**Kick-off: seven-axis arm for grasping research**

A university robotics lab wants rows of identical arms that pick mixed objects from bins all day, so that software can learn from the attempts. Arms on the market are too dear to buy in numbers. We will build a seven-axis collaborative arm with a two-finger gripper, 30 a year.

**What it must do**
- Carry 1 kg in the fingers at 1 m from the shoulder axis.
- Grip objects up to 80 mm wide.
- Pick from a bin centred 500 mm in front of the base axis, with its floor 250 mm below the mounting surface.
- Turn every joint at 90°/s or more.
- Notice a 10 N push at the hand, and let a person lead it by hand.
- Hold its pose, loaded, within 1 s of a stop or a power loss. The stop is category 1 to IEC 60204-1.

**What it must fit**
- A breadboard table with 1/4-20 holes on a 25.4 mm grid. The base, with its sockets but without plugs, stays within 320 mm square.
- Tools to ISO 9409-1-50-4-M6.
- The lab's cabinet, which gives 48 V at 750 W, and 24 V for auxiliaries.
- Two people's lifting: under 25 kg.

**Conditions**
- A dry indoor room, 16 hours a day. People reach in beside the arm, so its drives must be covered.
- The lab's technicians replace worn parts themselves with hand tools.

**Cost and making**
- Aim for 9,000 dollars in materials and bought parts per arm.
- We are a small machine shop. There is no money for steel moulds. Our printers take 220 × 220 mm, 250 mm high, and our boring head stops at 100 mm.

---

## What 1 kg at full stretch asks

The links measure 394 mm from shoulder to elbow axis (370 along, 135 offset), 354 mm from elbow to wrist axis (340 and 100), and 409 mm from there to the grip. That is 1,157 mm in line. The payload alone asks 1 × 9.81 × 1.157 = 11.4 N m of the shoulder. With the arm's own weight I estimate 53 N m at the shoulder and 22 N m at the elbow. Most of the load is the arm itself, so motors sit near the root of each link.

For the bin, the hand hangs plumb and the wrist axis lies 158 mm below the shoulder axis. At 500 mm out the two are 524 mm apart. The elbow gives 513 mm when square and 748 mm when straight.

## Choices that set the layout

| Question | Chosen | Rejected, and why |
|---|---|---|
| Shoulder gearing | Three belt stages, 100:1 | Strain-wave gears: at my rough 1,000 dollars each, seven take most of the budget. Two belt stages of 10:1: an 18-tooth 5 mm pinion needs a wheel 286 mm across; mine is 127 |
| Pitch joints | A yoke astride a tongue, bearings 73 mm apart at the shoulder | One-sided joint with the same bearings side by side: axis 3's 35 N m loads each with 35/0.007 = 5,000 N, against 480 N |
| Roll drives | Gearhead and motor side by side | In line: 147 mm long, with 109 mm inside the shoulder's covers; folded it takes 106 |
| Structure | Metal boxes under thin covers | Load-bearing printed shells: ABS is about 35 times softer than aluminium |
| Touch sensing | Strain gauges after the last reduction | Motor current: 10% belt loss hides about 5 N m, nearly half of the 11.6 that a 10 N push gives |

## Torque, axis by axis

| Axis | Load, N m | Motor × ratio × efficiency | Brake at the joint, N m |
|---|---|---|---|
| 1 base | acceleration only | 0.42 × 80 × 0.9 = 30 | 40 |
| 2 shoulder | 53 | 0.65 × 100 × 0.9 = 58.5 | 80 |
| 3 upper arm roll | 22 | 0.23 × 132 × 0.8 = 24 | 33 |
| 4 elbow | 22 | 0.42 × 70 × 0.9 = 26 | 35 |
| 5 forearm roll | 7.5 | 0.063 × 163 × 0.8 = 8.2 | 9.8 |
| 6 wrist pitch | 7.5 | 0.2 × 44 × 0.9 = 7.9 | 11 |
| 7 hand yaw | 4.6 | 0.063 × 143 × 0.8 = 7.2 | 8.6 |

The loads are estimates at the worst pose. At 90°/s the shoulder needs 53 × 1.57/0.9 = 92 W, so a 150 W motor serves.

At the shoulder's 80 N m peak the output belt pulls 80/0.0637 = 1,260 N, or 28 N per mm of its 45 mm width. I take that as its full working tension, with no service factor. If a belt breaks, the arm falls, since its brake sits at the motor. Axes 2 to 4 need a spring-applied catch on the joint itself, which closes as soon as the motor's and the joint's encoders disagree, and is strong enough to stop the loaded arm in its fall. Its weight, room and current have to be worked out (brakes and gripper already fill their 2.5 A line at 24 V: 7 × 0.21 + 1), and whether axes 5 to 7 need one too.

The roll bearings of axis 3 are only 34 mm apart and carry the stretched arm: 53/0.034 = 1,560 N each, before the belt's pull.

## Boxes of flat plate

Axes 1, 2, 4 and 6 each hold their belts between two lasered plates. At axes 2, 4 and 6, two milled side walls close the plates to a box. Axis 3's 35 N m twists the upper arm's box of 84 × 51 mm with 35,000/(2 × 84 × 51) = 4.1 N/mm, which is 2.7 MPa in the 1.5 mm wall webs.

Bearing bores and dowel holes are finished in one set-up after lasering. Axis 1's 105 mm seats are beyond the boring head, so they are milled, with 0.08 mm of play. Shims behind the main bearings take up the sheet's tolerance.

## Pulleys that feel a push

Each output pulley's rim hangs on four spokes, two of them gauged. At the shoulder a spoke carries 80/4/0.0467 = 428 N at peak. Its 6 × 5 mm section sees 1.5 × 428/30 = 21 MPa of shear at mid-width, about 400 microstrain at 45°. A 10 N push at full reach gives about 58. The torque bends the spoke's ends with about 157 MPa (428 × 11/30), before the belt's pull; 7075 yields at about three times that, but under endlessly repeated load it bears only about 160 MPa, less at the fillets. The spokes' fatigue life has to be worked out, and the spokes widened if it falls short.

## Gripper

A worm gearmotor holds its grip without power. Its 2.5 N m becomes 2.5 × 3 × 0.9 = 6.8 N m, shared by two fingers with 158 mm of lever: 21 N a pad. At a friction of 0.6 that holds 25 N, 2.5 times the payload. With the pads parallel there are 93 mm between them. Once the inner link meets an object, the tip curls round it against a spring.

## Pieces, materials and processes at 30 a year

| Pieces | Material | Process, and what it asks |
|---|---|---|
| Plinth | A356 | Sand-cast on a core: 1.5° draft, stock on pads |
| Frame plates, cheeks, brackets | 5052 | Laser; flat, with fitted bores finished later |
| Side walls, roll housings, wrist plates, gripper case and fingers | 6061 | Milled; corner radii for the cutters |
| Bearing seats, motor cups and cans | 6061 | Turned |
| Hollow shafts, pulleys, wheels | 7075 | Turned, teeth hobbed |
| Layshafts | 42CrMo4 | Turned, pinion hobbed in one piece |
| Rotor shafts | 303 stainless | The same |
| Gripper gears | 16MnCr5 | Hobbed, case-hardened, ground |
| Covers | ABS | Printed, 2.5 mm walls |

The shoulder's covers are 274 mm tall, so each prints in two and is solvent-welded. The turret's shells lie diagonally on the bed.

Motors, brakes, encoders, gearheads, belts, bearings and idlers are bought.

## Leads through the joints

All joint shafts are hollow, with bores from 53 mm at the base to 12 mm at the wrist. The trunk passes through the first six, with a loose turn round the shaft at axes 2, 4 and 6, shut off from the belts by a printed guard. Each axis has its own drive board, cooled into the frame. The gripper's cable runs outside through eyes, so a tool change opens no cover; it can still snag, so tighter loops have to be worked out.

At a stop the brakes lose power at once and should close in about 20 ms. The motors go on braking until 0.4 s.

## Building and mending it

Each gearbox is built lying on its motor plate: shafts and belts first, then the second plate while the belts are slack, then idlers, rotor and brake. Roll units are built and tensioned aside, then set between their cheeks. A yoke's covers go on before the next link, an arm's after it.

Eccentric bushes tension the output belts of the gearboxes. At axes 3 and 5, covers and link flange must come off to tension a belt again.

## Check against the brief

| Target | Verdict |
|---|---|
| 1 kg at 1 m | To be tested: by estimate it holds at 1,157 mm, but the margins at axes 2, 3, 5 and 6 are only 5 to 10%, before the catches' weight; the loads have to be summed from the pieces, and motors enlarged if they fall short |
| 80 mm objects | Met: 93 mm. The gearmotor's torque is high for its size; confirm before ordering |
| Bin | Met at its centre, 524 of 748 mm; the lab must give the bin's size, to check its corners |
| 90°/s | Laid out for 100 to 180°/s; to be tested |
| 10 N push, leading by hand | To be tested |
| Hold within 1 s | Brakes exceed every load, by 1.3 times at axis 5; laid out as category 1, the cabinet cutting 48 V after 0.5 s; timing to be tested; missed if a belt breaks, for want of the catches at axes 2 to 4 |
| Table, 320 mm square | Met: feet on 254 mm, ten grid pitches; 276 × 289 mm with sockets |
| Tool face | Met for the 50 mm bolt circle, M6 threads, 63 mm flange, 6 mm dowel hole and 31.5 mm recess diameter, though the recess is only 4 mm deep and must be checked against each tool; the gripper's adapter needs 86 mm for its own screws, but a flange that wide, or with a fixed pin, would not suit standard tools, so the flange is smaller and the pin sits in the adapter |
| 48 V, 750 W | Rated motor power totals 700 W at the shafts; losses over 50 W would pass the limit, so the controller must cap the sum; the draw in fast moves is to be tested. The lab must confirm 3.5 A at 24 V, and more for the catches |
| Under 25 kg | Pieces add up to about 21.6 kg without the catches, over my own 19 kg budget; to be weighed |
| Covered drives | Met for the joints, with running gaps of 1 to 2 mm and no seals, so dry rooms only; missed at the gripper, whose case is open at the fingers' roots: the shape of a cover there that keeps fingertips out has to be worked out, and tried over the fingers' full swing |
| 16 hours a day | Belt life to be tested, after a sum with a service factor: axis 2's output belt may need more width. Bearings, gearheads and moving leads need life sums too |
| Hand-tool service | Met for belts, though the joint must be opened; finger pads are glued, and changing them is to be tried; bearings are pressed into housings or onto shafts, which hand tools can't do, so we stock them as ready-pressed sets that go in with hand tools, which makes spares dearer; at axes 1, 2, 4 and 6 the motor shaft's set includes motor plate and motor, as the bonded magnets don't pass the bearing's bore |
| 9,000 dollars | Not costed: the parts list has to be priced before release; belts, flat plate and printed covers serve it |

No joint has a hard stop: past the controller's limits, axes 2, 4, 6 and 7 hit their thin covers, and 1, 3 and 5 wind up their leads. All seven need metal stops. Another trade-off: axis 1's peak torque is held to 45 N m, at the cost of acceleration: at 60 N m its middle belt would reach 26 N/mm, and a 3 mm belt is good for 20, which allows 46 N m (60 × 20/26). The controller alone keeps the gripper off the plinth, and the forearm's cable eye off the upper arm; the eye must move, and the gripper needs a monitored limit.

The catches, the joints' stops and the gripper's cover are not in the model that follows, and hold up its release.

design.py (build123d, millimetres) builds the pieces and their assembly, and ends with product, the parts list, where each made piece names the folder of its shop programs. Its other words: bodies: what moves as one, the first standing still; joins: how the copies of a body hold; joints: a tree, each at 0 in the pose drawn; stops: copies that meet at the end of a range; loops: pins that close a linkage; couples: gears, screws, belts and cables; springs: their two ends; cables: drawn only; order: each copy with the way it comes from, and how far; show: about six seconds of the product at work; stands: false if it is held, hung or bolted down; mounted: what a wall, door or bench holds; yearly: how many are made in a year; spec: the ratings, loads, sizes and flows of such a product; drives: what moves each axis; tools: tool points with their payload. Part 1 of 5:

FILE: design.py
"""Seven-axis belt-driven collaborative arm with torque sensing and a two-finger gripper."""

import math
from collections import defaultdict, namedtuple
from contextlib import contextmanager
from functools import cache
from types import SimpleNamespace as Sizes

from build123d import *


# ---- Axes. In each link x runs along the arm, y along the pitch axis, z toward the yoke's arch.
STAND_HEIGHT = 208.8
SHOULDER_HEIGHT = 335
SHOULDER_OFFSET = 135
UPPER_ARM_LENGTH = 370
ELBOW_OFFSET = 100
FOREARM_LENGTH = 340
WRIST_LENGTH = 105
POSE = dict(J1=10, J2=-6, J3=-14, J4=-9, J5=-69, J6=-9, J7=21)  # from upper arm level, forearm and hand plumb
SWING = dict(J1=(-170, 170), J2=(-80, 62), J3=(-170, 170), J4=(-90, 72), J5=(-170, 170), J6=(-94, 94), J7=(-85, 85))  # the controller's limits, at axes 2, 4, 6 and 7 just short of the covers

# ---- Fits and walls; screws into metal take medium thread locker
WALL = 2.5
SEAM = 0.15  # each cover stands back from its seam by this much
RUN = 1  # between covers that turn against each other
EDGE = 0.4
SLIP = 0.04  # off a pilot's diameter
PRESS = 0.02  # off a seat for a bearing, bush, pin or key (N7)
SLIDE = 0.015  # on a seat that slides over a bearing or a dowel (G7)
JOURNAL = 0.006  # on a shaft in a bearing (k5)
CLEAR = {2: 2.4, 2.5: 2.9, 3: 3.4, 4: 4.5, 5: 5.5, 6: 6.6, 8: 9}
PITCH = {2: 0.4, 2.5: 0.45, 3: 0.5, 4: 0.7, 5: 0.8, 6: 1, 20: 1.5}
SINK = 6.72  # for an M3 countersunk head
BOSS = Sizes(d=10, well=6.6, floor=5)
TONGUE_SIDE = 3

# ---- Timing belts. line: pitch line over the pulley's tips; deep, groove, corner: the round groove, its radius, and that of its edges
# On the belts that carry the arm's weight, a joint's peak torque pulls up to 28 N a mm of width (5GT) and 20 N a mm (3GT)
GT2 = Sizes(name="2GT", pitch=2, line=0.25, back=0.76, deep=0.75, groove=0.56, corner=0.15)
GT3 = Sizes(name="3GT", pitch=3, line=0.38, back=1.27, deep=1.15, groove=0.9, corner=0.3, idler=10)
GT5 = Sizes(name="5GT", pitch=5, line=0.57, back=1.88, deep=1.95, groove=1.5, corner=0.6, idler=15)
BELT_MARGIN = 2.5  # from a plate to the nearest teeth
BELT_FLANGE = Sizes(thick=0.5, over=2)
IDLER = Sizes(flange=1.5, travel=8)  # slides in a slot, and tensions a fast belt
ECCENTRIC = Sizes(throw=2, wall=3.75, flange=3, rim=3.5, swing=60)  # a pair turns in the plates, and gives an output belt 3 mm of length each way
TICK = Sizes(step=10, long=1, wide=1, deep=0.3, index=1.5)  # the scale by which both eccentrics of a shaft are set alike

# ---- Bearings: bore, outside, width, grams; those in the frame plates have a flange
MR95 = Sizes(name="MR95", d=5, D=9, B=3, grams=0.6, flange=0)
MR126 = Sizes(name="MR126", d=6, D=12, B=4, grams=2, flange=0)
MR148 = Sizes(name="MR148", d=8, D=14, B=4, grams=2, flange=0)
B6800 = Sizes(name="6800", d=10, D=19, B=5, grams=5, flange=0)
B6805 = Sizes(name="6805", d=25, D=37, B=7, grams=22, flange=0)
B6807 = Sizes(name="6807", d=35, D=47, B=7, grams=29, flange=0)
B6808 = Sizes(name="6808", d=40, D=52, B=7, grams=33, flange=0)
B6810 = Sizes(name="6810", d=50, D=65, B=7, grams=52, flange=0)
B6816 = Sizes(name="6816", d=80, D=100, B=10, grams=150, flange=0)
F698 = Sizes(name="F698", d=8, D=19, B=6, grams=8, flange=22)
F6900 = Sizes(name="F6900", d=10, D=22, B=6, grams=11, flange=25)
FLANGE_WIDTH = 1.5
STAND_OUT = 2  # of a rotor's bearings from the plates: the pilots of motor cup and brake
SHIM = Sizes(thick=0.3, play=0.01)  # behind each main bearing; chosen from 0.05 to 0.6 to suit the sheet as measured

# ---- Motors, brakes, sensors and boards
MOTOR_25 = Sizes(name="25", d=25, long=15, rotor=14, bore=6, watts=50, torque=0.063, grams=(18, 7))
MOTOR_38 = Sizes(name="38", d=38, long=15, rotor=22, bore=7, watts=50, torque=0.2, grams=(55, 25))
MOTOR_38L = Sizes(name="38L", d=38, long=22, rotor=22, bore=9, watts=100, torque=0.23, grams=(75, 35))
MOTOR_50 = Sizes(name="50", d=50, long=18, rotor=29, bore=7, watts=150, torque=0.42, grams=(110, 45))
MOTOR_69 = Sizes(name="69", d=69, long=22, rotor=41, bore=9, watts=150, torque=0.65, grams=(210, 100))
CUP = Sizes(wall=2, floor=5, circle=16)
ENCODER = Sizes(name="Motor encoder", d=37, long=7, screws=(3, 14.5), thread=6.5)
SMALL_ENCODER = Sizes(name="Small motor encoder", d=24, long=6, screws=(2, 9), thread=4.5)
# hub: its square, its length, and its bore with the flat; bore: the pilot in the brake's flange
BRAKE_HUB, SMALL_BRAKE_HUB = Sizes(square=12, long=5, d=7, flat=3), Sizes(square=8, long=4, d=5, flat=2.2)
BRAKE_26 = Sizes(d=26, long=14, bore=12, hub=SMALL_BRAKE_HUB, encoder=SMALL_ENCODER, torque=0.06, screws=(2, 11), grams=30)
BRAKE_39 = Sizes(d=39, long=14, bore=19, hub=BRAKE_HUB, encoder=SMALL_ENCODER, torque=0.25, screws=(2.5, 16.5), grams=80)
BRAKE_48 = Sizes(d=48, long=14, bore=19, hub=BRAKE_HUB, encoder=ENCODER, torque=0.5, screws=(3, 21), grams=125)
BRAKE_56 = Sizes(d=56, long=15, bore=22, hub=BRAKE_HUB, encoder=ENCODER, torque=0.8, screws=(3, 25), grams=180)
BRAKE_FLANGE = 3
MAGNET = Sizes(d=4, long=2, sunk=1.5)
RING = Sizes(long=4)
HEAD = Sizes(long=8, wide=18, high=5.5, holes=6, gap=0.6)
GAUGE = Sizes(long=5, wide=3, thick=0.3)
BOARD = Sizes(long=50, wide=40, thick=1.6, corner=3, holes=21.5, hole=2.7, spacer=8)
SOCKETS = dict(trunk_in=(-9.1, 15), trunk_out=(9.1, 15), bus_in=(-21.5, 10), bus_out=(21.5, 10), motor=(-13, -15), encoder=(3.5, -16.5), head=(14.5, -16.5),
               gauge=(21.5, -8.5), light=(-21.9, -6.8))  # all on the open side, with their mouths outward
SOCKET_PADS = 2  # behind a socket's middle
BASE_SOCKETS = dict(axis_1=SOCKETS["trunk_in"], trunk=SOCKETS["trunk_out"], supply=(-13, -15), bus=(5.6, -15.8), gripper=(17.2, -16.5))
HEAT_SEAT = Sizes(long=49, y=(-3.5, 7.5), high=6, post=5, arch=(36, 5))  # carries a drive board, and leads its heat into the frame
GAP_PAD = Sizes(x=(-15.5, 9.5), y=(0.8, 7.5), thick=0.8)  # under the bridge chip and the controller; squeezed from 1 mm
LIGHT_BOARD = Sizes(d=54, holes=12, hole=2.7, socket=(0, 22))

# ---- Three-stage belt gearboxes. Origin on the output axis, z along it, the motor on the -z plate.
# gap: half the room between the plates; shafts: slow layshaft, fast layshaft, rotor; stages likewise from the output back
# wall: two of them close a link's plates to a box; each rib takes a screw, or a dowel; foot: where they stand on the link's flange
# skirt: of the output pulley's rim, under its web; boards: outside on the motor plate; guard: the round room for the leads' loose turn, and the port to it
Stage = namedtuple("Stage", "belt pinion wheel width idler_at idler_press idler_side", defaults=(0, 0, 0))
J1 = Sizes(
    name="J1", gap=27, sheet=3, main=B6816, small=F698, motor=MOTOR_50, brake=BRAKE_48, lip=2, seat_screws=(4, 6),
    bore=53, ends=(-37, 54), end_screws=(5, 8, 34.5), collar=(4, 6, 46), spoke=7, skirt=5, window=6, head=165,
    shafts=[(26, -91.4), (88, -74), (92, -6)],
    stages=[Stage(GT5, 18, 90, 30), Stage(GT3, 16, 64, 15, 18, 5.8, -1), Stage(GT3, 16, 64, 15, 25, 9.7, 1)],
    post=(14, 5), posts=[(-84, -40), (-30, -92), (80, 52), (-10, 92), (-80, 52)], wall=None, foot=None, cover_screws=[],
    outline=[(-30, -92, 12), (26, -92, 25), (90, -76, 26), (96, -6, 24), (62, 98, 14), (-72, 98, 14), (-84, -40, 12)],
    boards=[(-48, 90), (30, 90)], guard=None)
J2 = Sizes(
    name="J2", gap=33, sheet=4, main=B6810, small=F6900, motor=MOTOR_69, brake=BRAKE_56, lip=3, seat_screws=(4, 4),
    bore=24, ends=(-58, 58), end_screws=(5, 6, 20), collar=(4, 8, 31), spoke=6, skirt=20, window=12, head=0,
    shafts=[(-109.5, 26.5), (-159, -43), (-173, 59)],
    stages=[Stage(GT5, 20, 80, 45), Stage(GT5, 18, 75, 12, 14, 8.7, -1), Stage(GT3, 16, 96, 9, 30, 9.3, 1)],
    wall=Sizes(y=95, thick=8, first=-202, pitch=29, ribs=5, screw=4), foot=None,
    cover_screws=[(-90, -70), (-190, -68), (-190, -28), (-118, 84)], tongue=70, neck=None,
    outline=[(-213, -95, 6), (-86, -95, 6), (-40, -69, -10), (0, 0, 60), (-40, 69, -10), (-86, 95, 6), (-213, 95, 6)],
    boards=[(-125, -26)], guard=Sizes(room=(6, -1, 53), port=(-78, -57)))
J4 = Sizes(
    name="J4", gap=24, sheet=3, main=B6808, small=F698, motor=MOTOR_50, brake=BRAKE_48, lip=1.5, seat_screws=(3, 4),
    bore=20, ends=(-45, 45), end_screws=(4, 6, 16), collar=(3, 8, 25), spoke=5, skirt=10, window=11, head=0,
    shafts=[(-101.7, 0), (-163, 0), (-263.5, 0)],
    stages=[Stage(GT5, 18, 62, 25), Stage(GT3, 16, 72, 15, 14, 9.3, 1), Stage(GT3, 16, 72, 15, 26, 8.9, 1)],
    wall=Sizes(y=42, thick=6, first=-290, pitch=32, ribs=7, screw=3), foot=Sizes(x=-298, thick=8, y=53, z=16, screw=5),
    cover_screws=[(-280, 50), (-180, 48), (-86, 42), (-280, -50), (-180, -48), (-86, -42)], tongue=55, neck=(-56, 40, 55),
    outline=[(-294, -44, 3), (-280, -50, 5), (-180, -48, 5), (-86, -42, 5), (-61, -46.5, -10), (-39, -46.5, -10), (0, 0, 50), (-39, 46.5, -10),
             (-61, 46.5, -10), (-86, 42, 5), (-180, 48, 5), (-280, 50, 5), (-294, 44, 3)],
    boards=[(-198, 0)], guard=Sizes(room=(0, 0, 48), port=(-66, -28)))
J6 = Sizes(
    name="J6", gap=19, sheet=3, main=B6805, small=F698, motor=MOTOR_38, brake=BRAKE_39, lip=1.5, seat_screws=(3, 4),
    bore=12, ends=(-39, 39), end_screws=(3, 4, 9.6), collar=(3, 4, 17.5), spoke=3.5, skirt=5, window=8, head=0,
    shafts=[(-84, 0), (-135, 0), (-229.5, 0)],
    stages=[Stage(GT3, 18, 81, 15), Stage(GT3, 16, 50, 6, 16, 4.9, 1), Stage(GT3, 16, 50, 6, 24, 4.5, 1)],
    wall=Sizes(y=37, thick=6, first=-258, pitch=27, ribs=7, screw=3), foot=Sizes(x=-266, thick=8, y=44, z=12, screw=4),
    cover_screws=[(-250, 45), (-170, 42), (-68, 36), (-250, -45), (-170, -42), (-68, -36)], tongue=47, neck=(-47, 32, 41),
    outline=[(-262, -39, 3), (-250, -45, 5), (-170, -42, 5), (-68, -36, 5), (-52, -38.5, -10), (-36, -38.5, -10), (0, 0, 42), (-36, 38.5, -10),
             (-52, 38.5, -10), (-68, 36, 5), (-170, 42, 5), (-250, 45, 5), (-262, 39, 3)],
    boards=[(-170, 0)], guard=Sizes(room=(0, 0, 40), port=(-55, -20.5)))
GEARBOXES = (J1, J2, J4, J6)
J1_HEIGHT = 62
J1_HOLLOW = Sizes(d=71, top=34)  # the shaft is bored out under its screws
BAY = Sizes(web=1.5, rail=3, rib=8, corner=4.5)  # a pocket in a wall
SPIGOT = Sizes(over=2, long=2.7)  # on a post's ends, over its screws' size
WEB = 5  # of a flexure pulley, and of the collar that carries it
WINDOW_CORNER = 2.2
GUARD = Sizes(wall=1.6, root=15, rim=2.5, gap=3.5)  # root: of its tail; rim: round the port; gap: round the magnet ring, for the gauges' lead

# ---- Folded drives. Origin on the output axis, z along it, toward the pulley.
# A bought gearhead drives the output belt. Motor, brake and encoder stand beside it on a bracket, and a short belt joins the two at the rear.
# front, rear: the gearhead's screws; bearing, leg_screw: of the bridge that carries its shaft's end beyond the pinion; axle: both shafts of the short belt
FOLD_42 = Sizes(d=42, long=50, stages=2, ratio=49, rated=15, grams=420, shaft=10, pilot=24, front=(3, 17), rear=(3, 16), bearing=B6800, leg_screw=5,
                motor=MOTOR_38L, journal=MR148, brake=BRAKE_39, stage=Stage(GT3, 16, 16, 6), axle=6)
FOLD_28 = Sizes(d=28, long=47, stages=3, ratio=51, rated=4, grams=140, shaft=6, pilot=14, front=(2.5, 11.8), rear=(2.5, 10), bearing=MR126, leg_screw=3,
                motor=MOTOR_25, journal=MR95, brake=BRAKE_26, stage=Stage(GT2, 18, 18, 6), axle=4)
CAN = Sizes(wall=1.5, lip=1, gap=0.5, spigot=1.5, port=3.5)  # the motor's housing; port: for its lead
BRACKET = Sizes(thick=2, travel=1.5)  # the motor slides on it, to tension the short belt
# slide: the way in which the gearhead slides to tension the output belt, and how far; that gives the belt 2 mm of length each way
# ear: the wall that carries the gearhead; feet: the bridge's, from the pinion and from the line of centres; band: its screws' places along the axis, their height, and their seats on the left and on the right
J3 = Sizes(
    name="J3", main=B6810, fold=FOLD_42, at=(55.5, -27.5), motor_at=(44.5, 36.1), slide=(0, 2.5), ear=8, feet=[(24.5, -40), (24.5, 76)], stage=Stage(GT5, 20, 54, 30), spoke=5, skirt=0, bore=23,
    end_screws=(5, 6, 19.5), rear=-26.5, front=16.5, half=37, retainer=(4, [(-30, 30), (-30, -30), (24, -36), (17, 36)]), pitch=J2, offset=SHOULDER_OFFSET,
    band=Sizes(along=(-19, -7), high=5, seats=(68, 41)), board=(-44, 0), flange=(122, 58, 72, 94), link=J4)
J5 = Sizes(
    name="J5", main=B6807, fold=FOLD_28, at=(40.5, -14.5), motor_at=(38.7, 15.5), slide=(0, 2.5), ear=8, feet=[(22, -103), (19, 90)], stage=Stage(GT3, 20, 64, 20), spoke=3.5, skirt=0, bore=13,
    end_screws=(4, 4, 13.2), rear=-16.5, front=24.5, half=27, retainer=(3, [(-21.5, 21.5), (-19, -23.5), (19, -23.5), (15, 26)]), pitch=J4, offset=ELBOW_OFFSET,
    band=Sizes(along=(-10, 14), high=36, seats=(27, 27)), board=(-32.5, -4), flange=(100, 55, 74, 76), link=J6)
J7 = Sizes(
    name="J7", main=B6805, fold=FOLD_28, at=(-37, -15), motor_at=(-37.5, 15), slide=(-120, 3), ear=2.5, feet=[(18, -94), (18, 90)], stage=Stage(GT3, 20, 56, 15), spoke=3.5, skirt=5.5, bore=12,
    end_screws=(3, 4, 9.2), front=25.5)
FOLDED = (J3, J5, J7)
# At axis 3 gearhead and bridge ride on one plate, which two jack screws push off the housing; jacks: where each enters, and where its tip bears
CARRIAGE = Sizes(screw=5, clamps=[(41, -54), (57, 6.5)], jacks=[(51, 15.5, 37), (72, -56, 58)],
                 outline=[(34, -59, 3), (46.5, -59, 2), (46.5, -48, 3.2), (60, -48, 3.2), (60, -60, 1), (71, -60, 1), (71, -54, 3.2), (77, -48, 6), (77, -4, 12), (64, 12, 6),
                          (50, 12, 3.2), (50, 19, 1), (40, 19, 1), (40, -12, 6), (34, -24, 6)],
                 bed=[(31.5, -63), (48.5, -63, 3.2), (48.5, -51, 2), (64, -51), (64, -40), (80, -40), (80, 30), (37, 30), (37, -11, 6), (31.5, -22, 6)])
PULLEY_LIFT = 1  # over the housing's face
PILOT = 1.5
WELL = 0.5  # for the heads of a gearhead's screws
LIP = 2  # in front of a roll unit's bearings
RETAINER = 3
CHEEK = {"J2": 4, "J4": 4, "J6": 3}
CHEEK_DOWEL = Sizes(d=2, circle=9.2)  # axis 6 has no room for a pilot, and takes two
CHEEK_SLOT = 1  # of a cheek's two dowels, one lies in a slot that is this much longer than wide, and points at the other
DOWEL = {2: 8, 3: 8, 4: 10, 5: 12}  # lengths

# ---- Plinth and turret
PLINTH = Sizes(side=266, corner=40, high=112, wall=4.5, top=6, edge=7, draft=1.5, over_feet=276, foot=52, foot_corner=14, foot_high=15, bolts=254, hole=88, pad=134, socket=(60, 45), socket_wall=9)
PLINTH_HOLES = [(-90, -22, 87), (-90, 82, 44), (0, -82, 44)]  # M5 in the walls: the way the wall faces, along it, height
STRUT = Sizes(at=110, wide=14, stock=2.5, face=18, ear=8, root=2.5)  # cast into each corner, for the plate under axis 1
PAN = Sizes(side=252, corner=34, z=2.5, thick=1.5, posts=[(-70, -24), (0, -100), (84, 34), (-10, 74)])
DECK = Sizes(long=198, corner=3, z=116, thick=12, window=(44, 92, 17), screws=(40, 90), dowel=65, room=0.1)  # between the plates of axis 2; room: to the cover plate
TURRET_ROWS = [(114, 124.5, 124.5, 2), (124, 121, 118, 2.15), (138, 118.5, 111, 2.5), (156, 117, 107, 2.9), (180, 116, 105, 3.1), (210, 115, 103.5, 3.2), (246, 113, 102, 3.2)]  # z, half length, half width, fullness
TURRET_TOP = (268, 106, 90, 3.2)
BED_DIAGONAL = 45  # the turret's shells lie across the printer's bed
PEDESTAL = Sizes(foot=102, top=64, top_z=306)

# ---- Yokes and arms. band, hatch: side outlines of the grey service covers; rows: x and radius
SHOULDER = Sizes(name="Shoulder", roll=J3, wide=82, thick=57, edge=8, cap=96, band=[(-34, 230), (-34, 118), (42, 38), (42, 230)], leg_screws=[])
ELBOW = Sizes(name="Elbow", roll=J5, wide=60, thick=54, edge=9, cap=86, band=[(-32, 170), (-32, 102), (40, 38), (40, 170)], leg_screws=[(-23, 53)])
CAP = Sizes(high=5, neck=10, bevel=2.5)
UPPER_ARM = Sizes(name="Upper arm", box=J4, roll=J3, length=UPPER_ARM_LENGTH, root=68, end=52,
                  rows=[(73, 70), (140, 69.5), (200, 66), (255, 61.5), (298, 59)], hatch=[(80, -76), (296, -76), (288, 8), (188, 10)], tip=96, eyes=[(286, 70)])
FOREARM = Sizes(name="Forearm", box=J6, roll=J5, length=FOREARM_LENGTH, root=66, end=41,
                rows=[(71, 63), (130, 61), (190, 56), (240, 53), (278, 52)], hatch=[(92, -70), (252, -70), (247, 8), (168, 8)], tip=106, eyes=[(92, 15), (252, 15)])
EYE = Sizes(long=8, wide=12, out=11, hole=6.5)

# ---- Wrist
WRIST = Sizes(wide=59, barrel=45, waist=47.5, thick=43, edge=6, disc=88, disc_high=3, floor=49, flare=(30, 58), button=(31, 16, 20), ring=78, cap=62, side_screw=56)
WRIST_PLATE = Sizes(z=17.5, ears=14, half=39, throat=53, screws=(24, 46), post=(77.5, -35.5), circle=34.5, angles=(42, 92, 268, 318))
WRIST_POST = (10, 4)
WRIST_RIB = Sizes(x=(76.2, 77.8), half=22, z=33.5)  # in the front shell, between the short belt and the leads
NECK = Sizes(hub=19, wide=22, thick=15, long=85, boss=28, pin=4, screws=(15, 8), face_screw=(66, -10))
TOOL = Sizes(d=63, flange=12, adapter=13, adapter_d=86, circle=25, recess=31.5, deep=4, dowel=6)  # ISO 9409-1-50-4-M6; the dowel's hole stays open, and each tool brings its pin

# ---- Gripper, in the hand's frame
CASE = Sizes(top=110, step=143, bottom=164, half=61, bevel=18, thick=19, low=(58, 17), room=14, mouth=30, screws=[(128, 55), (128, -55), (156, 46), (156, -46)], mounts=(36, 9), notch=(153, 11, 24))
GRIP_MOTOR = Sizes(box=(113, 135.5, -10, 29), can=(124, 21, -30.5), z=(-14, 6), shaft=6, screws=[(118, 22), (131, 22)], torque=2.5, rpm=10)
GEAR = Sizes(module=1, teeth=18, z=(-13.2, -5.9), backlash=0.1, pin=2.5)  # the pair that couples the fingers
SECTOR = Sizes(teeth=42, pinion=14, shift=0.3, z=(6.5, 13.2), heading=145, span=60, hub=6.5, pin=3)  # on the right finger; each pad presses with 21 N
TOOTH_CASE = Sizes(hrc=60, deep=0.2)  # all four gears have case-hardened teeth, and run in grease
BUS_PLUG = Sizes(heading=112, lean=20, d=8, long=20)  # on the adapter's rim
# The rod's line balances a finger about the middle of its tip's pad: a pinch there leaves the tip straight
FINGER = Sizes(root=(146, 9), knuckle=(222, 28), crank=(218, 61), joint=(276, 54), heel=(275, 63), bow=(254, 69), tip=(319, 53), spur=(182, 32),
               bar=5, side=3, rod=2, shim=0.2, shaft=7, pin=3, give=6, close=15, open=10, pad=3)
# The spring pulls with 8.3 N, and with 10.2 N when the tip is curled. hook: the hole in a thin tab on the drive bar
SPRING = Sizes(wire=0.7, outer=5, coils=24.25, free=25.6, hook=(212.5, 41), hole=1.5, tab=4.4, web=1.4)

# ---- Bushes and clips for the leads
CABLE_BUSH = {3: 3, 6: 6, 8: 7, 10: 4, 11: 10, 12: 14, 13: 7}  # hole, length
PORT = dict(J1=10, J2=13, J4=10, J6=10)  # the bushed holes in a motor plate
TRUNK_PORTS = dict(J1=[(-74, 16)], J2=[(-193, -4)], J4=[], J6=[])  # at axis 1 for the read head's lead; in the arms the trunk passes under the plate's foot
CLIP = Sizes(wall=1, foot=2.5, wide=7, reach=7.5, names={3.5: "Small cable clip", 5: "Cable clip", 6: "Large cable clip"})
# Screwed P-clips, each as wide as the leads in it: plate, its outer (1) or inner face, x, y, the way to the screw, eye
CLIPS = dict(
    J1={},
    J2=dict(trunk=(-1, 1, -179, -50, 180, 6), turn=(-1, -1, -37, -42.5, 100, 5), near=(-1, 1, -96, 66, 150, 3.5), far=(1, 1, -104, 66, 90, 3.5)),
    J4=dict(root=(-1, 1, -272, -33, -105, 5), trunk=(-1, 1, -236, -36, 90, 5), first=(-1, 1, -152, -30, 90, 5), last=(-1, 1, -112, -28, -90, 5),
            turn=(-1, -1, -35, -29, 75, 3.5), near=(-1, 1, -209, 38, 195, 3.5), far=(1, 1, -214, 32, -40, 3.5)),
    J6=dict(root=(-1, 1, -238, -27, -110, 3.5), trunk=(-1, 1, -204, -30, 90, 3.5), first=(-1, 1, -132, -28, 90, 5), last=(-1, 1, -106, -26, 90, 5),
            turn=(-1, -1, -27, -23.5, 80, 3.5), near=(-1, 1, -184, 36, 200, 3.5), far=(1, 1, -188, 28, -40, 3.5)))


# ---- Sketches and features that many pieces share
X, Y, Z = Vector(1, 0, 0), Vector(0, 1, 0), Vector(0, 0, 1)
UP = (Align.CENTER, Align.CENTER, Align.MIN)
Drilling = namedtuple("Drilling", "at along d depth tap ream sink", defaults=(0, False, 0))  # tap: length of a thread of size d; sink: across a countersink


def polar(r, degrees, centre=(0, 0)):
    return centre[0] + r * math.cos(math.radians(degrees)), centre[1] + r * math.sin(math.radians(degrees))


def heading(a, b):
    return math.degrees(math.atan2(b[1] - a[1], b[0] - a[0]))


def bolt_circle(r, count, start=None, centre=(0, 0)):
    return [polar(r, (180 / count if start is None else start) + 360 * k / count, centre) for k in range(count)]


def corners(x, y):
    return [(x, y), (-x, y), (-x, -y), (x, -y)]


def around(wheels):
    """The face inside a string laid anticlockwise round circles (x, y, r); a negative radius presses in from outside."""
    normals = [heading(a, b) - math.degrees(math.acos((a[2] - b[2]) / math.dist(a[:2], b[:2]))) for a, b in zip(wheels, wheels[1:] + wheels[:1])]
    with BuildSketch() as sketch:
        with BuildLine():
            for k, (a, b) in enumerate(zip(wheels, wheels[1:] + wheels[:1])):
                on, off = normals[k - 1], normals[k]
                wrap = (off - on) % 360 if a[2] > 0 else -((on - off) % 360)
                if a[2]:
                    ThreePointArc(polar(a[2], on, a), polar(a[2], on + wrap / 2, a), polar(a[2], off, a))
                Line(polar(a[2], off, a), polar(b[2], off, b))
        make_face()
    return sketch.sketch


def rounded(points):
    """An anticlockwise polygon of corners (x, y) or (x, y, radius)."""
    wheels = []
    for before, here, after in zip(points[-1:] + points[:-1], points, points[1:] + points[:1]):
        turn = (heading(here, after) - heading(before, here) + 180) % 360 - 180
        r = math.copysign(here[2], turn) if len(here) > 2 else 0
        wheels.append((*polar(r / math.cos(math.radians(turn / 2)), heading(before, here) + turn / 2 + 90, here), r))
    return around(wheels)


def grown(sketch, by):
    return Face(sketch.face().outer_wire().offset_2d(by, kind=Kind.INTERSECTION))


def disc(d, at=(0, 0)):
    with BuildSketch() as sketch:
        with Locations(at):
            Circle(d / 2)
    return sketch.sketch


def block(xs, ys, r=0):
    return rounded([(xs[0], ys[0], r), (xs[1], ys[0], r), (xs[1], ys[1], r), (xs[0], ys[1], r)])


def slot(at, d, travel, angle):
    return around([(*polar(travel / 2, angle, at), d / 2), (*polar(-travel / 2, angle, at), d / 2)])


def pad(sketch, start, end, plane=Plane.XY, mode=Mode.ADD):
    """Extrudes a sketch, or several, between two heights over a plane."""
    faces = [plane.offset(start) * f for s in (sketch if isinstance(sketch, list) else [sketch]) for f in s.faces()]
    extrude(faces, amount=abs(end - start), dir=plane.z_dir * math.copysign(1, end - start), mode=mode)


def pocket(sketch, start, end, plane=Plane.XY):
    pad(sketch, start, end, plane, Mode.SUBTRACT)


def stepped(steps, inside=False):
    """(r, z) along a turned face given as z, d, z, d, ... z, with its sharp edges broken."""
    zs, rs, way = steps[::2], [d / 2 for d in steps[1::2]], -1 if inside else 1
    points = []
    for k, r in enumerate(rs):
        low = k == 0 or way * (r - rs[k - 1]) > 2 * EDGE
        high = k == len(rs) - 1 or way * (r - rs[k + 1]) > 2 * EDGE
        points += [(r - way * EDGE, zs[k]), (r, zs[k] + EDGE)] if low else [(r, zs[k])]
        points += [(r, zs[k + 1] - EDGE), (r - way * EDGE, zs[k + 1])] if high else [(r, zs[k + 1])]
    return points


def spun(points, mode=Mode.ADD):
    revolve(Plane.XZ * rounded(points), Axis.Z, mode=mode)


def turned(outside, inside=None):
    """Revolves a stepped outside and bore about z."""
    spun(stepped(outside) + (stepped(inside, True)[::-1] if inside else [(0, outside[-1]), (0, outside[0])]))


def core_size(d):
    return round(d - PITCH[d], 2)


def through(spots, top, depth, d, ream=False):
    return [Drilling(Vector(*p, top), -Z, d, depth + 0.5, 0, ream) for p in spots]


def tapped(spots, z, along, size, length):
    return [thread(Vector(*p, z), along, size, length) for p in spots]


def dowel_holes(spots, z, along, d, depth):
    return [Drilling(Vector(*p, z), along, d - PRESS, depth, 0, True) for p in spots]


def thread(at, along, size, length):
    return Drilling(Vector(at), along, size, length + 3 * PITCH[size], length)


def drill(holes):
    """Cuts drilled holes with their points, and threads at their major diameter."""
    kinds = defaultdict(list)
    for h in holes:
        kinds[h.d, h.depth, h.tap, h.sink].append(Plane(h.at, z_dir=h.along).location)
    for (d, depth, tap, sink), places in kinds.items():
        r = (core_size(d) if tap else d) / 2
        mouth = [(sink / 2, 0), (d / 2, (sink - d) / 2)] if sink else [(d / 2, 0)]
        with BuildPart(mode=Mode.PRIVATE) as tool:
            spun([(0, 0), *mouth, *([(d / 2, tap), (r, tap)] if tap else []), (r, depth), (0, depth + 0.6 * r)])
        with Locations(*places):
            add(tool.part, mode=Mode.SUBTRACT)


def tooth_form(belt, teeth):
    tip = tip_radius(belt, teeth)
    return Sizes(belt=belt, teeth=teeth, tip=tip, root=tip - belt.deep)


def tip_radius(belt, teeth):
    return round(teeth * belt.pitch / (2 * math.pi) - belt.line, 2)


def grooves(form):
    """The round grooves of a 2GT, 3GT or 5GT pulley; one lies on +x."""
    r, corner = form.belt.groove, form.belt.corner
    middle, edge = form.root + r, form.tip - corner
    half = math.degrees(math.acos((middle ** 2 + edge ** 2 - (r + corner) ** 2) / (2 * middle * edge)))
    flank = lambda side: polar(r, heading((middle, 0), polar(edge, side * half)), (middle, 0))
    with BuildSketch() as groove:
        with BuildLine():
            ThreePointArc(flank(1), (form.root, 0), flank(-1))
            for side in (1, -1):
                RadiusArc(flank(side), polar(form.tip, side * half), -side * corner)
            Polyline(polar(form.tip, half), (form.tip + 1, 0), polar(form.tip, -half))
        make_face()
    return [groove.face().rotate(Axis.Z, 360 * k / form.teeth) for k in range(form.teeth)]


def spur_form(teeth, shift=0):
    return Sizes(module=GEAR.module, teeth=teeth, angle=20, backlash=GEAR.backlash, tip=GEAR.module * (teeth / 2 + 1 + shift), shift=shift)


SPUR = spur_form(GEAR.teeth)


def tooth_gaps(form):
    """The involute gaps of a hobbed wheel; a tooth lies on +x."""
    m, angle = form.module, math.radians(form.angle)
    pitch = m * form.teeth / 2
    base, root, top = pitch * math.cos(angle), pitch + m * (form.shift - 1.25), form.tip + 0.1
    foot = base if base > root + 0.3 else root
    involute = lambda a: math.tan(a) - a
    tooth = (m * (math.pi / 2 + 2 * form.shift * math.tan(angle)) - form.backlash) / (2 * pitch)
    flank = lambda r, side: polar(r, 180 / form.teeth + side * math.degrees(math.pi / form.teeth - tooth - involute(angle) + involute(math.acos(min(base / r, 1)))))
    with BuildSketch() as gap:
        with BuildLine():
            for side in (1, -1):
                ThreePointArc(flank(foot, side), flank((foot + top) / 2, side), flank(top, side))
                if foot > root:
                    Line(flank(root, side), flank(foot, side))
            Line(flank(root, 1), flank(root, -1))
            Polyline(flank(top, 1), polar(top + 0.5, 180 / form.teeth), flank(top, -1))
        make_face()
    return [gap.face().rotate(Axis.Z, 360 * k / form.teeth) for k in range(form.teeth)]


def d_shape(d, flat):
    with BuildSketch() as sketch:
        Circle(d / 2)
        with Locations((flat + d / 2, 0)):
            Rectangle(d, d, mode=Mode.SUBTRACT)
    return sketch.sketch


def lathe_piece(profile, holes=()):
    with BuildPart() as piece:
        turned(*profile)
        drill(holes)
    return piece.part


def flat_piece(sketch, start, end, holes=()):
    with BuildPart() as piece:
        pad(sketch, start, end)
        drill(holes)
    return piece.part


def pierced(sketch, openings):
    with BuildSketch() as result:
        add(sketch)
        add([f for s in openings for f in s.faces()], mode=Mode.SUBTRACT)
    return result.sketch


# ---- Covers
FAR = 500
SIDE = Plane.XZ  # side outlines are drawn in x and z; heights over this plane run toward -y, the arm's right


def screw_bosses(spots, seat, way, plane, limit):
    """Bosses that run from a cover's wall to a seat on the frame."""
    with BuildPart() as bosses:
        pad([disc(BOSS.d, p) for p in spots], seat, way * FAR, plane)
        add(limit, mode=Mode.INTERSECT)
    return bosses.part


def screw_wells(spots, seat, way, plane):
    pocket([disc(CLEAR[3], p) for p in spots], seat, seat + way * BOSS.floor, plane)
    pocket([disc(BOSS.well, p) for p in spots], seat + way * BOSS.floor, way * FAR, plane)


def plate_face(box):
    return box.gap + box.sheet


def tongue_half(box):
    return plate_face(box) + TONGUE_SIDE


def cheek_face(box):
    return box.ends[1] + CHEEK[box.name]


def turret_section(z, long, wide, full):
    radius = lambda a: (abs(math.cos(a) / long) ** full + abs(math.sin(a) / wide) ** full) ** (-1 / full)
    with BuildSketch(Plane.XY.offset(z)) as sketch:
        with BuildLine():
            Spline([polar(radius(math.radians(a)), a) for a in range(0, 360, 15)], periodic=True)
        make_face()
    return sketch.sketch.face()


@cache
def turret_body(inset):
    rows = [(z, a - inset, b - inset * 1.1, n) for z, a, b, n in TURRET_ROWS]
    z, a, b, n = TURRET_TOP
    with BuildPart() as body:
        loft([turret_section(*row) for row in rows])
        loft([turret_section(*rows[-1]), turret_section(z - inset, a - inset * 0.8, b - inset * 0.6, n)], ruled=True)
    return body.part


def turret_shell(side):
    spots = [(-y, SHOULDER_HEIGHT + x) for x, y in J2.cover_screws]
    with BuildPart() as shell:
        add(turret_body(0))
        add(turret_body(WALL), mode=Mode.SUBTRACT)
        pocket(disc(2 * FAR), side * SEAM, -side * FAR, SIDE)
        pocket(rounded(corners(PEDESTAL.foot - 5, plate_face(J2) + 0.5)), TURRET_TOP[0] - WALL - 1, FAR)
        add(screw_bosses(spots, side * plate_face(J2), side, SIDE, turret_body(WALL / 2)))
        screw_wells(spots, side * plate_face(J2), side, SIDE)
    with BuildPart() as on_bed:
        add(shell.part, rotation=(0, 0, BED_DIAGONAL))
        for inward in (side * X, -side * Y):  # the rim's two corners are blunted
            split(bisect_by=Plane(inward * (1 - polar(TURRET_ROWS[0][1], BED_DIAGONAL)[0]), z_dir=inward))
    return on_bed.part


def tongue_outline(box, inset):
    with BuildSketch() as sketch:
        Circle(box.tongue - inset)
        if box.neck:
            low, near, far = box.neck
            half = lambda x: far + (near - far) * x / low - inset
        else:
            low, high = TURRET_TOP[0] - SHOULDER_HEIGHT, PEDESTAL.top_z - SHOULDER_HEIGHT
            half = lambda x: PEDESTAL.top + (PEDESTAL.foot - PEDESTAL.top) * (high - x) / (high - low) - 1.4 * inset
        add(rounded([(low - 10, -half(low - 10)), (0, -half(0)), (0, half(0)), (low - 10, half(low - 10))]))
        if inset and not box.neck:
            fillet(sketch.vertices().filter_by_position(Axis.X, low, 0), 2 * inset)  # room for the output belt
    return sketch.sketch


def tongue_screws(box):
    return bolt_circle((seat_radius(box) + box.tongue) / 2 - 1, 2, 90)


def tongue_cover(box):
    top, end = tongue_half(box), box.neck[0] if box.neck else TURRET_TOP[0] - SHOULDER_HEIGHT
    with BuildPart() as cover:
        pad(tongue_outline(box, 0), SEAM, top)
        chamfer(cover.edges().group_by(Axis.Z)[-1], 1.5)
        pocket(tongue_outline(box, WALL), 0, plate_face(box))
        split(bisect_by=Plane.YZ.offset(end + 2 * SEAM))
        pocket(disc(2 * seat_radius(box) + 1), 0, top)
        with Locations(*[(*p, top) for p in tongue_screws(box)]):
            CounterSinkHole(CLEAR[3] / 2, SINK / 2, counter_sink_angle=90)
    return cover.part


@cache
def yoke_body(roll_offset, wide, thick, edge):
    with BuildPart() as body:
        pad(around([(0, -FAR, wide), (0, roll_offset, wide)]), -FAR, FAR, Plane.YZ)
        pad(around([(0, 0, thick), (0, FAR, thick)]), -FAR, FAR, SIDE, Mode.INTERSECT)
        fillet(creases(body.part), edge)
    return body.part


def creases(solid):
    """The edges at which two faces meet at an angle."""
    faces = defaultdict(list)
    for face in solid.faces():
        for edge in face.edges():
            faces[edge].append(face)
    return [e for e, f in faces.items() if len(f) == 2 and f[0].normal_at(e @ 0.5).dot(f[1].normal_at(e @ 0.5)) < 0.95]


def yoke_skin(yoke, inset):
    return yoke_body(yoke.roll.offset, yoke.wide - inset, yoke.thick - inset, yoke.edge - inset)


def yoke_throat(box, more):
    half, roof = tongue_half(box) + RUN + more, box.tongue + 2 * RUN + more
    return rounded([(half, -FAR), (half, roof, 4 + more), (-half, roof, 4 + more), (-half, -FAR)])


def cap_seats(d, wide):
    """Dovetailed openings on both sides, which trap the round caps."""
    r = (d - CAP.neck) / 2 + 0.3
    with BuildPart() as seats:
        for s in (1, -1):
            points = [(0, s * (wide - WALL - 0.1)), (r + WALL - 0.9, s * (wide - WALL - 0.1)), (r, s * (wide - 1)), (r, s * (wide + 1)), (0, s * (wide + 1))]
            revolve(rounded(points), Axis.Y)
    return seats.part


def arch_seam(yoke):
    with BuildPart() as seam:
        add(yoke_skin(yoke, -1))
        pad(disc(2 * FAR), -2 * SEAM, 2 * SEAM, SIDE, Mode.INTERSECT)
        add(yoke_skin(yoke, EDGE), mode=Mode.SUBTRACT)
    return seam.part


def yoke_wall(yoke):
    box = yoke.roll.pitch
    with BuildPart() as room:
        add(yoke_skin(yoke, WALL))
        pocket(yoke_throat(box, WALL), -FAR, FAR, Plane.YZ)
    with BuildPart() as wall:
        add(yoke_skin(yoke, 0))
        pocket(yoke_throat(box, 0), -FAR, FAR, Plane.YZ)
        add(room.part, mode=Mode.SUBTRACT)
        pocket(disc(2 * (seat_radius(box) + RUN)), -leg_inside(yoke.roll), leg_inside(yoke.roll), SIDE)
        add(cap_seats(yoke.cap, yoke.wide), mode=Mode.SUBTRACT)
        add(arch_seam(yoke), mode=Mode.SUBTRACT)
    return wall.part


@cache
def shoulder_shell(side):
    return yoke_shell(SHOULDER, side)


def shoulder_part(side, keep):
    # longer than the printer's room: printed in two and solvent-welded
    with BuildPart() as part:
        add(shoulder_shell(side))
        split(bisect_by=Plane.XY.offset(SHOULDER_OFFSET), keep=keep)
    return part.part


def yoke_shell(yoke, side):
    roll = yoke.roll
    spots, seat = [(x, y + roll.offset) for x, y in shell_screws(roll)], roll.front if side > 0 else roll.rear
    with BuildPart() as opening:
        pad(grown(rounded(yoke.band), SEAM), -FAR, FAR, SIDE)
        pocket(yoke_throat(roll.pitch, WALL + 1), -FAR, FAR, Plane.YZ)
    with BuildPart() as shell:
        add(yoke_wall(yoke))
        pocket(disc(2 * FAR), side * SEAM, -side * FAR, Plane.YZ)
        add(opening.part, mode=Mode.SUBTRACT)
        add(screw_bosses(spots, seat, side, Plane.YZ, yoke_skin(yoke, WALL / 2)))
        screw_wells(spots, seat, side, Plane.YZ)
        if side > 0:
            pocket(disc(flange_hub(roll) + 2 * RUN, (0, roll.offset)), 0, FAR, Plane.YZ)
        elif yoke.leg_screws:
            for s in (1, -1):
                add(screw_bosses(yoke.leg_screws, s * cheek_face(roll.pitch), s, SIDE, yoke_skin(yoke, WALL / 2)))
                screw_wells(yoke.leg_screws, s * cheek_face(roll.pitch), s, SIDE)
    return shell.part


def yoke_band(yoke):
    roll = yoke.roll
    spots = band_screws(roll)
    with BuildPart() as band:
        add(yoke_skin(yoke, 0))
        pad(grown(rounded(yoke.band), -SEAM), -FAR, FAR, SIDE, Mode.INTERSECT)
        add(yoke_skin(yoke, WALL), mode=Mode.SUBTRACT)
        add(arch_seam(yoke), mode=Mode.SUBTRACT)
        for side in (1, -1):
            add(screw_bosses(spots, band_seat(roll, side), side, SIDE, yoke_skin(yoke, WALL / 2)))
            screw_wells(spots, band_seat(roll, side), side, SIDE)
    return band.part


def cap_rim(d):
    r = (d - CAP.neck) / 2
    return [(r - 2, -WALL), (r + WALL - 1.7, -WALL), (r + WALL - 1.7, 0.6 - WALL), (r, -1.1), (r, 0), (d / 2, 0), (d / 2, CAP.high - CAP.bevel), (d / 2 - CAP.bevel, CAP.high)]


def side_cap(d):
    rim = cap_rim(d)
    with BuildPart() as cap:
        spun([*rim, (0, CAP.high), (0, CAP.high - WALL), (rim[0][0], CAP.high - WALL)])
    return cap.part


def arm_body(arm, inset):
    rows = [(x, r - inset) for x, r in arm.rows]
    root, end = arm.root + inset, arm.length + arm.box.neck[0] - inset
    corner = rows[0][0] - root
    rows[-1] = (rows[-1][0] - inset * 0.3, rows[-1][1])
    with BuildPart() as body:
        with BuildSketch(Plane(origin=(0, 0, 0), x_dir=X, z_dir=-Y)):
            with BuildLine():
                Spline(rows)
                Polyline(rows[-1], (end, arm.end - inset * 0.6), (end, 0), (root, 0), (root, rows[0][1] - corner))
                RadiusArc((root, rows[0][1] - corner), rows[0], corner)
            make_face()
        revolve(axis=Axis.X)
    return body.part


def hatch_outline(arm, more):
    # the pointed end is cut off square
    (x0, z0), end, top, (x3, z3) = arm.hatch
    return grown(rounded([(arm.tip, z0, 1), (*end, 1), (*top, 8), (x3, z3, 40), (arm.tip, z0 + (z3 - z0) * (arm.tip - x0) / (x3 - x0), 3)]), more)


def arm_screws(arm, in_hatch):
    spots = [(arm.length + x, y) for x, y in arm.box.cover_screws]
    (x0, z0), (x1, _), (_, top), (x3, z3) = arm.hatch
    return [(x, z) for x, z in spots if (z < top and x0 + (x3 - x0) * (z - z0) / (z3 - z0) < x < x1) == in_hatch]


def eye_radius(arm, x):
    (x0, r0), (x1, r1) = next((a, b) for a, b in zip(arm.rows, arm.rows[1:]) if a[0] <= x <= b[0])
    return r0 + (r1 - r0) * (x - x0) / (x1 - x0) + EYE.out - EYE.wide / 2


def arm_shell(arm, side):
    box, spots = arm.box, arm_screws(arm, False)
    with BuildPart() as shell:
        add(arm_body(arm, 0))
        for x, angle in arm.eyes if side > 0 else ():
            centre = polar(eye_radius(arm, x), 180 - angle)
            eye = around([(*centre, EYE.wide / 2), (0, 0, EYE.wide / 2)])
            pad(pierced(eye, [disc(EYE.hole, centre)]), x - EYE.long / 2, x + EYE.long / 2, Plane.YZ)
        pocket(disc(2 * FAR), side * SEAM, -side * FAR, SIDE)
        add(arm_body(arm, WALL), mode=Mode.SUBTRACT)
        pocket(disc(arm.roll.flange[0] + 1), 0, arm.root + WALL + 1, Plane.YZ)
        pocket(rounded(corners(plate_face(box) + 0.5, box.neck[1] - WALL)), arm.length + box.neck[0] - WALL - 1, FAR, Plane.YZ)
        pocket(hatch_outline(arm, SEAM), -FAR, FAR, SIDE)
        add(screw_bosses(spots, side * plate_face(box), side, SIDE, arm_body(arm, WALL / 2)))
        screw_wells(spots, side * plate_face(box), side, SIDE)
    return shell.part


def arm_hatch(arm):
    spots = arm_screws(arm, True)
    with BuildPart() as hatch:
        add(arm_body(arm, 0))
        pad(hatch_outline(arm, -SEAM), -FAR, FAR, SIDE, Mode.INTERSECT)
        add(arm_body(arm, WALL), mode=Mode.SUBTRACT)
        for side in (1, -1):
            add(screw_bosses(spots, side * plate_face(arm.box), side, SIDE, arm_body(arm, WALL / 2)))
            screw_wells(spots, side * plate_face(arm.box), side, SIDE)
    return hatch.part


@cache
def wrist_body(inset):
    wide, waist, thick = WRIST.wide - inset, WRIST.waist - inset, WRIST.thick - inset
    shoulder = [(36, WRIST.wide - 14, 14 - inset), (74, WRIST.waist + 36, -36 - inset)]
    front = [(-FAR, -wide, 0), *[(x, -y, r) for x, y, r in shoulder], (WRIST_LENGTH, 0, waist), *shoulder[::-1], (-FAR, wide, 0)]
    side = [(0, 0, WRIST.barrel - inset), (52, -WRIST.thick - 100, -100 - inset), (FAR, -thick, 0), (FAR, thick, 0), (52, WRIST.thick + 100, -100 - inset)]
    with BuildPart() as body:
        pad(around(front), -FAR, FAR)
        pad(around(side), -FAR, FAR, SIDE, Mode.INTERSECT)
        fillet(creases(body.part), WRIST.edge - inset)
        pad(disc(WRIST.disc - 3.2 * inset, (WRIST_LENGTH, 0)), -thick - WRIST.disc_high, thick + WRIST.disc_high)
        chamfer([e for e in body.edges().filter_by(GeomType.CIRCLE) if abs(abs(e.center().Z) - thick - WRIST.disc_high) < 0.01], 1.5 - inset / 2)
    return body.part


def wrist_throat(more):
    """The slot in which the forearm's tongue swings."""
    floor, half = WRIST.floor + more, tongue_half(J6) + RUN + more
    z, x = WRIST.flare
    pocket(rounded([(-FAR, -46), (x + more, -46), (floor, -z, 10), (floor, z, 10), (x + more, 46), (-FAR, 46)]), -half, half, SIDE)


def neck_slot(more):
    x = WRIST_LENGTH - NECK.hub - RUN - more
    return rounded([(x, -FAR), (FAR, -FAR), (FAR, FAR), (x, FAR)])


def make_wrist_liner():
    """Half of the lining of the slot in which the hand's neck swings."""
    with BuildPart() as liner:
        pad(slot((WRIST_LENGTH - 20, 0), 2 * (WRIST.waist - WALL - 2 * SEAM), 40, 0), SEAM, WRIST_PLATE.z)
        pad(neck_slot(2), 0, FAR, mode=Mode.INTERSECT)
        pocket(neck_slot(0), 0, NECK.thick + RUN)
        pocket(disc(NECK.boss + 3 * RUN, (WRIST_LENGTH, 0)), 0, FAR)
    return liner.part


def wrist_screws():
    return [polar(WRIST_PLATE.circle, a, (WRIST_LENGTH, 0)) for a in WRIST_PLATE.angles]


def wrist_side_screws(side):
    return [(WRIST.side_screw, side * (WRIST_PLATE.z + J7.front) / 2)]


def wrist_shell(side):
    with BuildPart() as room:
        add(wrist_body(WALL))
        wrist_throat(WALL)
    with BuildPart() as shell:
        add(wrist_body(0))
        wrist_throat(0)
        pocket(disc(2 * FAR), side * SEAM, -side * FAR)
        add(room.part, mode=Mode.SUBTRACT)
        pocket(disc(2 * (seat_radius(J6) + RUN)), -WRIST_PLATE.half, WRIST_PLATE.half, SIDE)
        pocket(neck_slot(0), -NECK.thick - RUN, NECK.thick + RUN)
        add(cap_seats(WRIST.ring, WRIST.wide), mode=Mode.SUBTRACT)
        add(screw_bosses(wrist_screws(), side * J7.front, side, Plane.XY, wrist_body(WALL / 2)))
        screw_wells(wrist_screws(), side * J7.front, side, Plane.XY)
        for s in (1, -1):
            add(screw_bosses(wrist_side_screws(side), s * WRIST_PLATE.half, s, SIDE, wrist_body(WALL / 2)))
            screw_wells(wrist_side_screws(side), s * WRIST_PLATE.half, s, SIDE)
        if side > 0:
            pocket(disc(WRIST.button[1] + 0.2, (WRIST_LENGTH + WRIST.button[0], 0)), J7.front, FAR)
            pad(block(WRIST_RIB.x, (-WRIST_RIB.half, WRIST_RIB.half)), WRIST_RIB.z, WRIST.thick + WRIST.disc_high - WALL / 2)
        else:  # room for the pinion's bridge
            s = bridge_sizes(J7)
            pocket([travelled(J7, J7.at, s.boss + 0.8), *[disc(s.leg, p) for p in s.feet]], ear_face(J7) + s.under, ear_face(J7) + s.top + 0.4, Plane(Pos(X=WRIST_LENGTH) * Rot(X=180)))
    return shell.part


def make_light_ring():
    rim, r = cap_rim(WRIST.ring), WRIST.cap / 2
    with BuildPart() as ring:
        spun([(r - 2, -WALL), *rim[1:], (r + 0.1, CAP.high), (r + 0.1, CAP.high - 2), (r - 2, CAP.high - 2)])
    return ring.part


def make_wrist_cap():
    spots = bolt_circle(LIGHT_BOARD.holes, 2, 0)
    with BuildPart() as cap:
        pad(disc(WRIST.cap), CAP.high - 2, CAP.high + 0.5)
        pad([disc(5.6, p) for p in spots], -1, CAP.high - 2)
        pocket([disc(1.7, p) for p in spots], -1, CAP.high - 0.7)
    return cap.part


# ---- Plinth
def plinth_block(inset, z0, z1):
    """The drafted body between two heights, set in from the outside."""
    lean = math.tan(math.radians(PLINTH.draft))
    with BuildPart() as block:
        for z in (z0, z1):
            with BuildSketch(Plane.XY.offset(z)):
                less = inset + lean * z
                RectangleRounded(PLINTH.side - 2 * less, PLINTH.side - 2 * less, PLINTH.corner - less)
        loft(ruled=True)
        fillet(block.edges().group_by(Axis.Z)[-1], max(PLINTH.edge - inset, 4))
    return block.part


PLINTH_PAD = J1_HEIGHT + J1.gap + J1.main.B + J1.lip
PLINTH_STRUTS = J1_HEIGHT - J1.gap
SPOT_FACE = 1.5


def strut_screws():
    return corners(STRUT.at, STRUT.at)


def plinth_struts():
    low, ceiling = PLINTH_STRUTS - STRUT.stock, PLINTH.high - PLINTH.top / 2
    with BuildPart() as struts:
        for p in strut_screws():
            out = heading((0, 0), p)
            extrude(Plane.XY.offset(low) * slot(polar(STRUT.wide, out, p), STRUT.wide, 2 * STRUT.wide, out).face(), amount=ceiling - low, dir=Z, taper=-1)
        add(plinth_block(PLINTH.wall / 2, 0, ceiling), mode=Mode.INTERSECT)
    return struts.part

def plinth_casting(stock=0):
    """The plinth before it is drilled, with stock under its rim and its pad."""
    lean = math.tan(math.radians(PLINTH.draft))
    ceiling = PLINTH.high - PLINTH.top
    with BuildPart() as casting:
        with BuildSketch(Plane.XY.offset(-stock)):
            with GridLocations(PLINTH.over_feet - PLINTH.foot, PLINTH.over_feet - PLINTH.foot, 2, 2):
                RectangleRounded(PLINTH.foot + 2 * lean * stock, PLINTH.foot + 2 * lean * stock, PLINTH.foot_corner + lean * stock)
        extrude(amount=PLINTH.foot_high + stock, taper=PLINTH.draft)
        fillet(casting.edges().group_by(Axis.Z)[-1], 3)
        add(plinth_block(0, -stock, PLINTH.high))
        add(plinth_block(PLINTH.wall, -5, ceiling), mode=Mode.SUBTRACT)
        add(plinth_struts())
        fillet(casting.edges(Select.NEW), STRUT.root)
        spun([(0, PLINTH_PAD - stock), (PLINTH.pad / 2 - 2 * stock, PLINTH_PAD - stock), (PLINTH.pad / 2 + 2 * (ceiling - PLINTH_PAD), ceiling), (0, ceiling)])
        for at, _, face in PLINTH_PORTS:
            extrude(Plane(at - PLINTH.socket_wall * Y, z_dir=Y) * disc(face).face(), amount=PLINTH.socket_wall - 2, taper=-45)
    return casting.part


def plinth_screws():
    return bolt_circle(seat_circle(J1), 6, 0)


SOCKET_AT = Vector(PLINTH.socket[0], PLINTH.side / 2 - 2, PLINTH.socket[1])
OUTLET_AT = SOCKET_AT - 60 * X
PLINTH_PORTS = [(SOCKET_AT, 20, 27), (OUTLET_AT, 6, 14)]  # supply inlet and gripper outlet: place, thread, spot face


def plinth_openings():
    """Under the turret's skirt: for the brake, its leads and the idler's screw, and over the eccentric"""
    x, y = J1.shafts[2]
    brake, e = (x, y, J1.brake.d / 2 + 2), eccentric_sizes(J1)
    return [around([brake, (*idler_place(J1, 2)[0], 7), brake, (x, y + 34, 8)]), disc(2 * e.index, e.centre)]


def plinth_holes():
    """Tapped, in the struts and through the walls."""
    walls = [thread((*polar(along, way + 90, polar(PLINTH.side / 2, way)), z), -Vector(*polar(1, way)), 5, 2 * PLINTH.wall) for way, along, z in PLINTH_HOLES]
    return tapped(strut_screws(), PLINTH_STRUTS, Z, 5, 11) + walls


def make_plinth():
    with BuildPart() as plinth:
        add(plinth_casting())
        pocket(disc(PLINTH.hole), PLINTH_PAD, PLINTH.high)
        pocket([disc(CLEAR[8], p) for p in corners(PLINTH.bolts / 2, PLINTH.bolts / 2)], 0, PLINTH.foot_high)  # for 1/4-20 screws with washers, on the breadboard's inch grid
        pocket([disc(CLEAR[5], p) for p in plinth_screws()], PLINTH_PAD, PLINTH.high)
        pocket([disc(12, p) for p in plinth_screws()], PLINTH.high - SPOT_FACE, PLINTH.high)
        pocket(plinth_openings(), PLINTH_PAD, PLINTH.high)
        pocket([disc(STRUT.face, p) for p in strut_screws()], PLINTH_STRUTS - STRUT.stock, PLINTH_STRUTS)
        drill(plinth_holes())
        for at, size, face in PLINTH_PORTS:
            pocket(disc(face, (at.X, at.Z)), -at.Y, -FAR, SIDE)
            drill([thread(at, -Y, size, PLINTH.socket_wall + 3)])
    return plinth.part


def pan_outline():
    return pierced(rounded([(*p, PAN.corner) for p in corners(PAN.side / 2, PAN.side / 2)]), [disc(CLEAR[3], p) for p in PAN.posts])


def make_floor_pan():
    return flat_piece(pan_outline(), PAN.z, PAN.z + PAN.thick)


def deck_sides(along):
    """Four places on the deck's sides: it seats on the motor plate, and leaves it to the side walls to space the cover plate."""
    return [(x, y - SLIP / 2 if y > 0 else y + DECK.room) for x, y in corners(along, J2.gap)]


def deck_outline():
    return rounded([(*p, DECK.corner) for p in deck_sides(DECK.long / 2)])


def deck_windows():
    near, far, half = DECK.window
    return [rounded([(s * near, -s * half, 8), (s * far, -s * half, 8), (s * far, s * half, 8), (s * near, s * half, 8)]) for s in (1, -1)]


def deck_spots(*along):
    """Places in the deck's sides, as the plates of axis 2 see them."""
    return [(DECK.z + DECK.thick / 2 - SHOULDER_HEIGHT, s * y) for y in along for s in (1, -1)]


def deck_holes():
    size, top, middle = J1.end_screws[0], DECK.z + DECK.thick, DECK.z + DECK.thick / 2
    holes = through(shaft_screws(J1), top, DECK.thick, CLEAR[size]) + through(shaft_dowels(J1)[1], top, DECK.thick, size + SLIDE, True)
    holes += [thread((x, y, middle), -y / abs(y) * Y, size, 10) for along in DECK.screws for x, y in deck_sides(along)]
    return holes + [h for x, y in deck_sides(DECK.dowel) for h in dowel_holes([(x, y)], middle, -y / abs(y) * Y, size, 9)]


def make_turret_deck():
    with BuildPart() as deck:
        pad(deck_outline(), DECK.z, DECK.z + DECK.thick)
        chamfer(deck.edges().group_by(Axis.Z)[-1], 2 * EDGE)
        pocket(deck_windows(), DECK.z, DECK.z + DECK.thick)
        drill([Drilling(Vector(0, 0, DECK.z), Z, J1.bore + 3 + SLIP, DECK.thick, sink=J1.bore + 3 + SLIP + 2 * EDGE), *deck_holes()])
    return deck.part


# ---- Belt gearboxes
def seat_pilot(box):
    return box.main.D + 5


def seat_circle(box):
    return seat_pilot(box) / 2 + 1.3 * box.seat_screws[0]


def seat_radius(box):
    return math.ceil(seat_circle(box) + box.seat_screws[0]) + (box is J1) * 2


def seat_profile(box):
    top, floor = box.main.B + box.lip, box.main.B + SHIM.thick + SHIM.play
    return [0, seat_pilot(box), box.sheet, 2 * seat_radius(box), top], [0, box.main.D + SLIDE, floor, box.main.D - 3, top]


def seat_holes(box):
    size, count = box.seat_screws
    top = box.main.B + box.lip
    holes = tapped(bolt_circle(seat_circle(box), count), top, -Z, size, top - box.sheet + 1.5)
    return holes + (tapped(plinth_screws(), top, -Z, 5, top - box.sheet + 2) if box is J1 else [])


def bearing_seat(box):
    return lathe_piece(seat_profile(box), seat_holes(box))


def teeth_span(box, k):
    """Where the teeth of stage k lie along z: the middle stage runs by the motor plate, the others by the brake plate."""
    outer = box.gap - BELT_MARGIN
    inner = outer - box.stages[k].width - 1
    return (-outer, -inner) if k == 1 else (inner, outer)


def stage_centres(box, k):
    return box.shafts[k], box.shafts[k - 1] if k else (0, 0)


def idler_stage(side):
    return 2 if side > 0 else 1


def idler_place(box, k):
    """The idler's centre, and the way in which its slot runs."""
    stage, (pinion, wheel) = box.stages[k], stage_centres(box, k)
    r, big = tip_radius(stage.belt, stage.pinion), tip_radius(stage.belt, stage.wheel)
    slope = math.asin((big - r) / math.dist(pinion, wheel))
    out = (r + stage.idler_at * math.sin(slope) + stage.belt.back + stage.belt.idler - stage.idler_press) / math.cos(slope)
    across = heading(pinion, wheel) + 90 * stage.idler_side
    return polar(out, across, polar(stage.idler_at, heading(pinion, wheel), pinion)), across
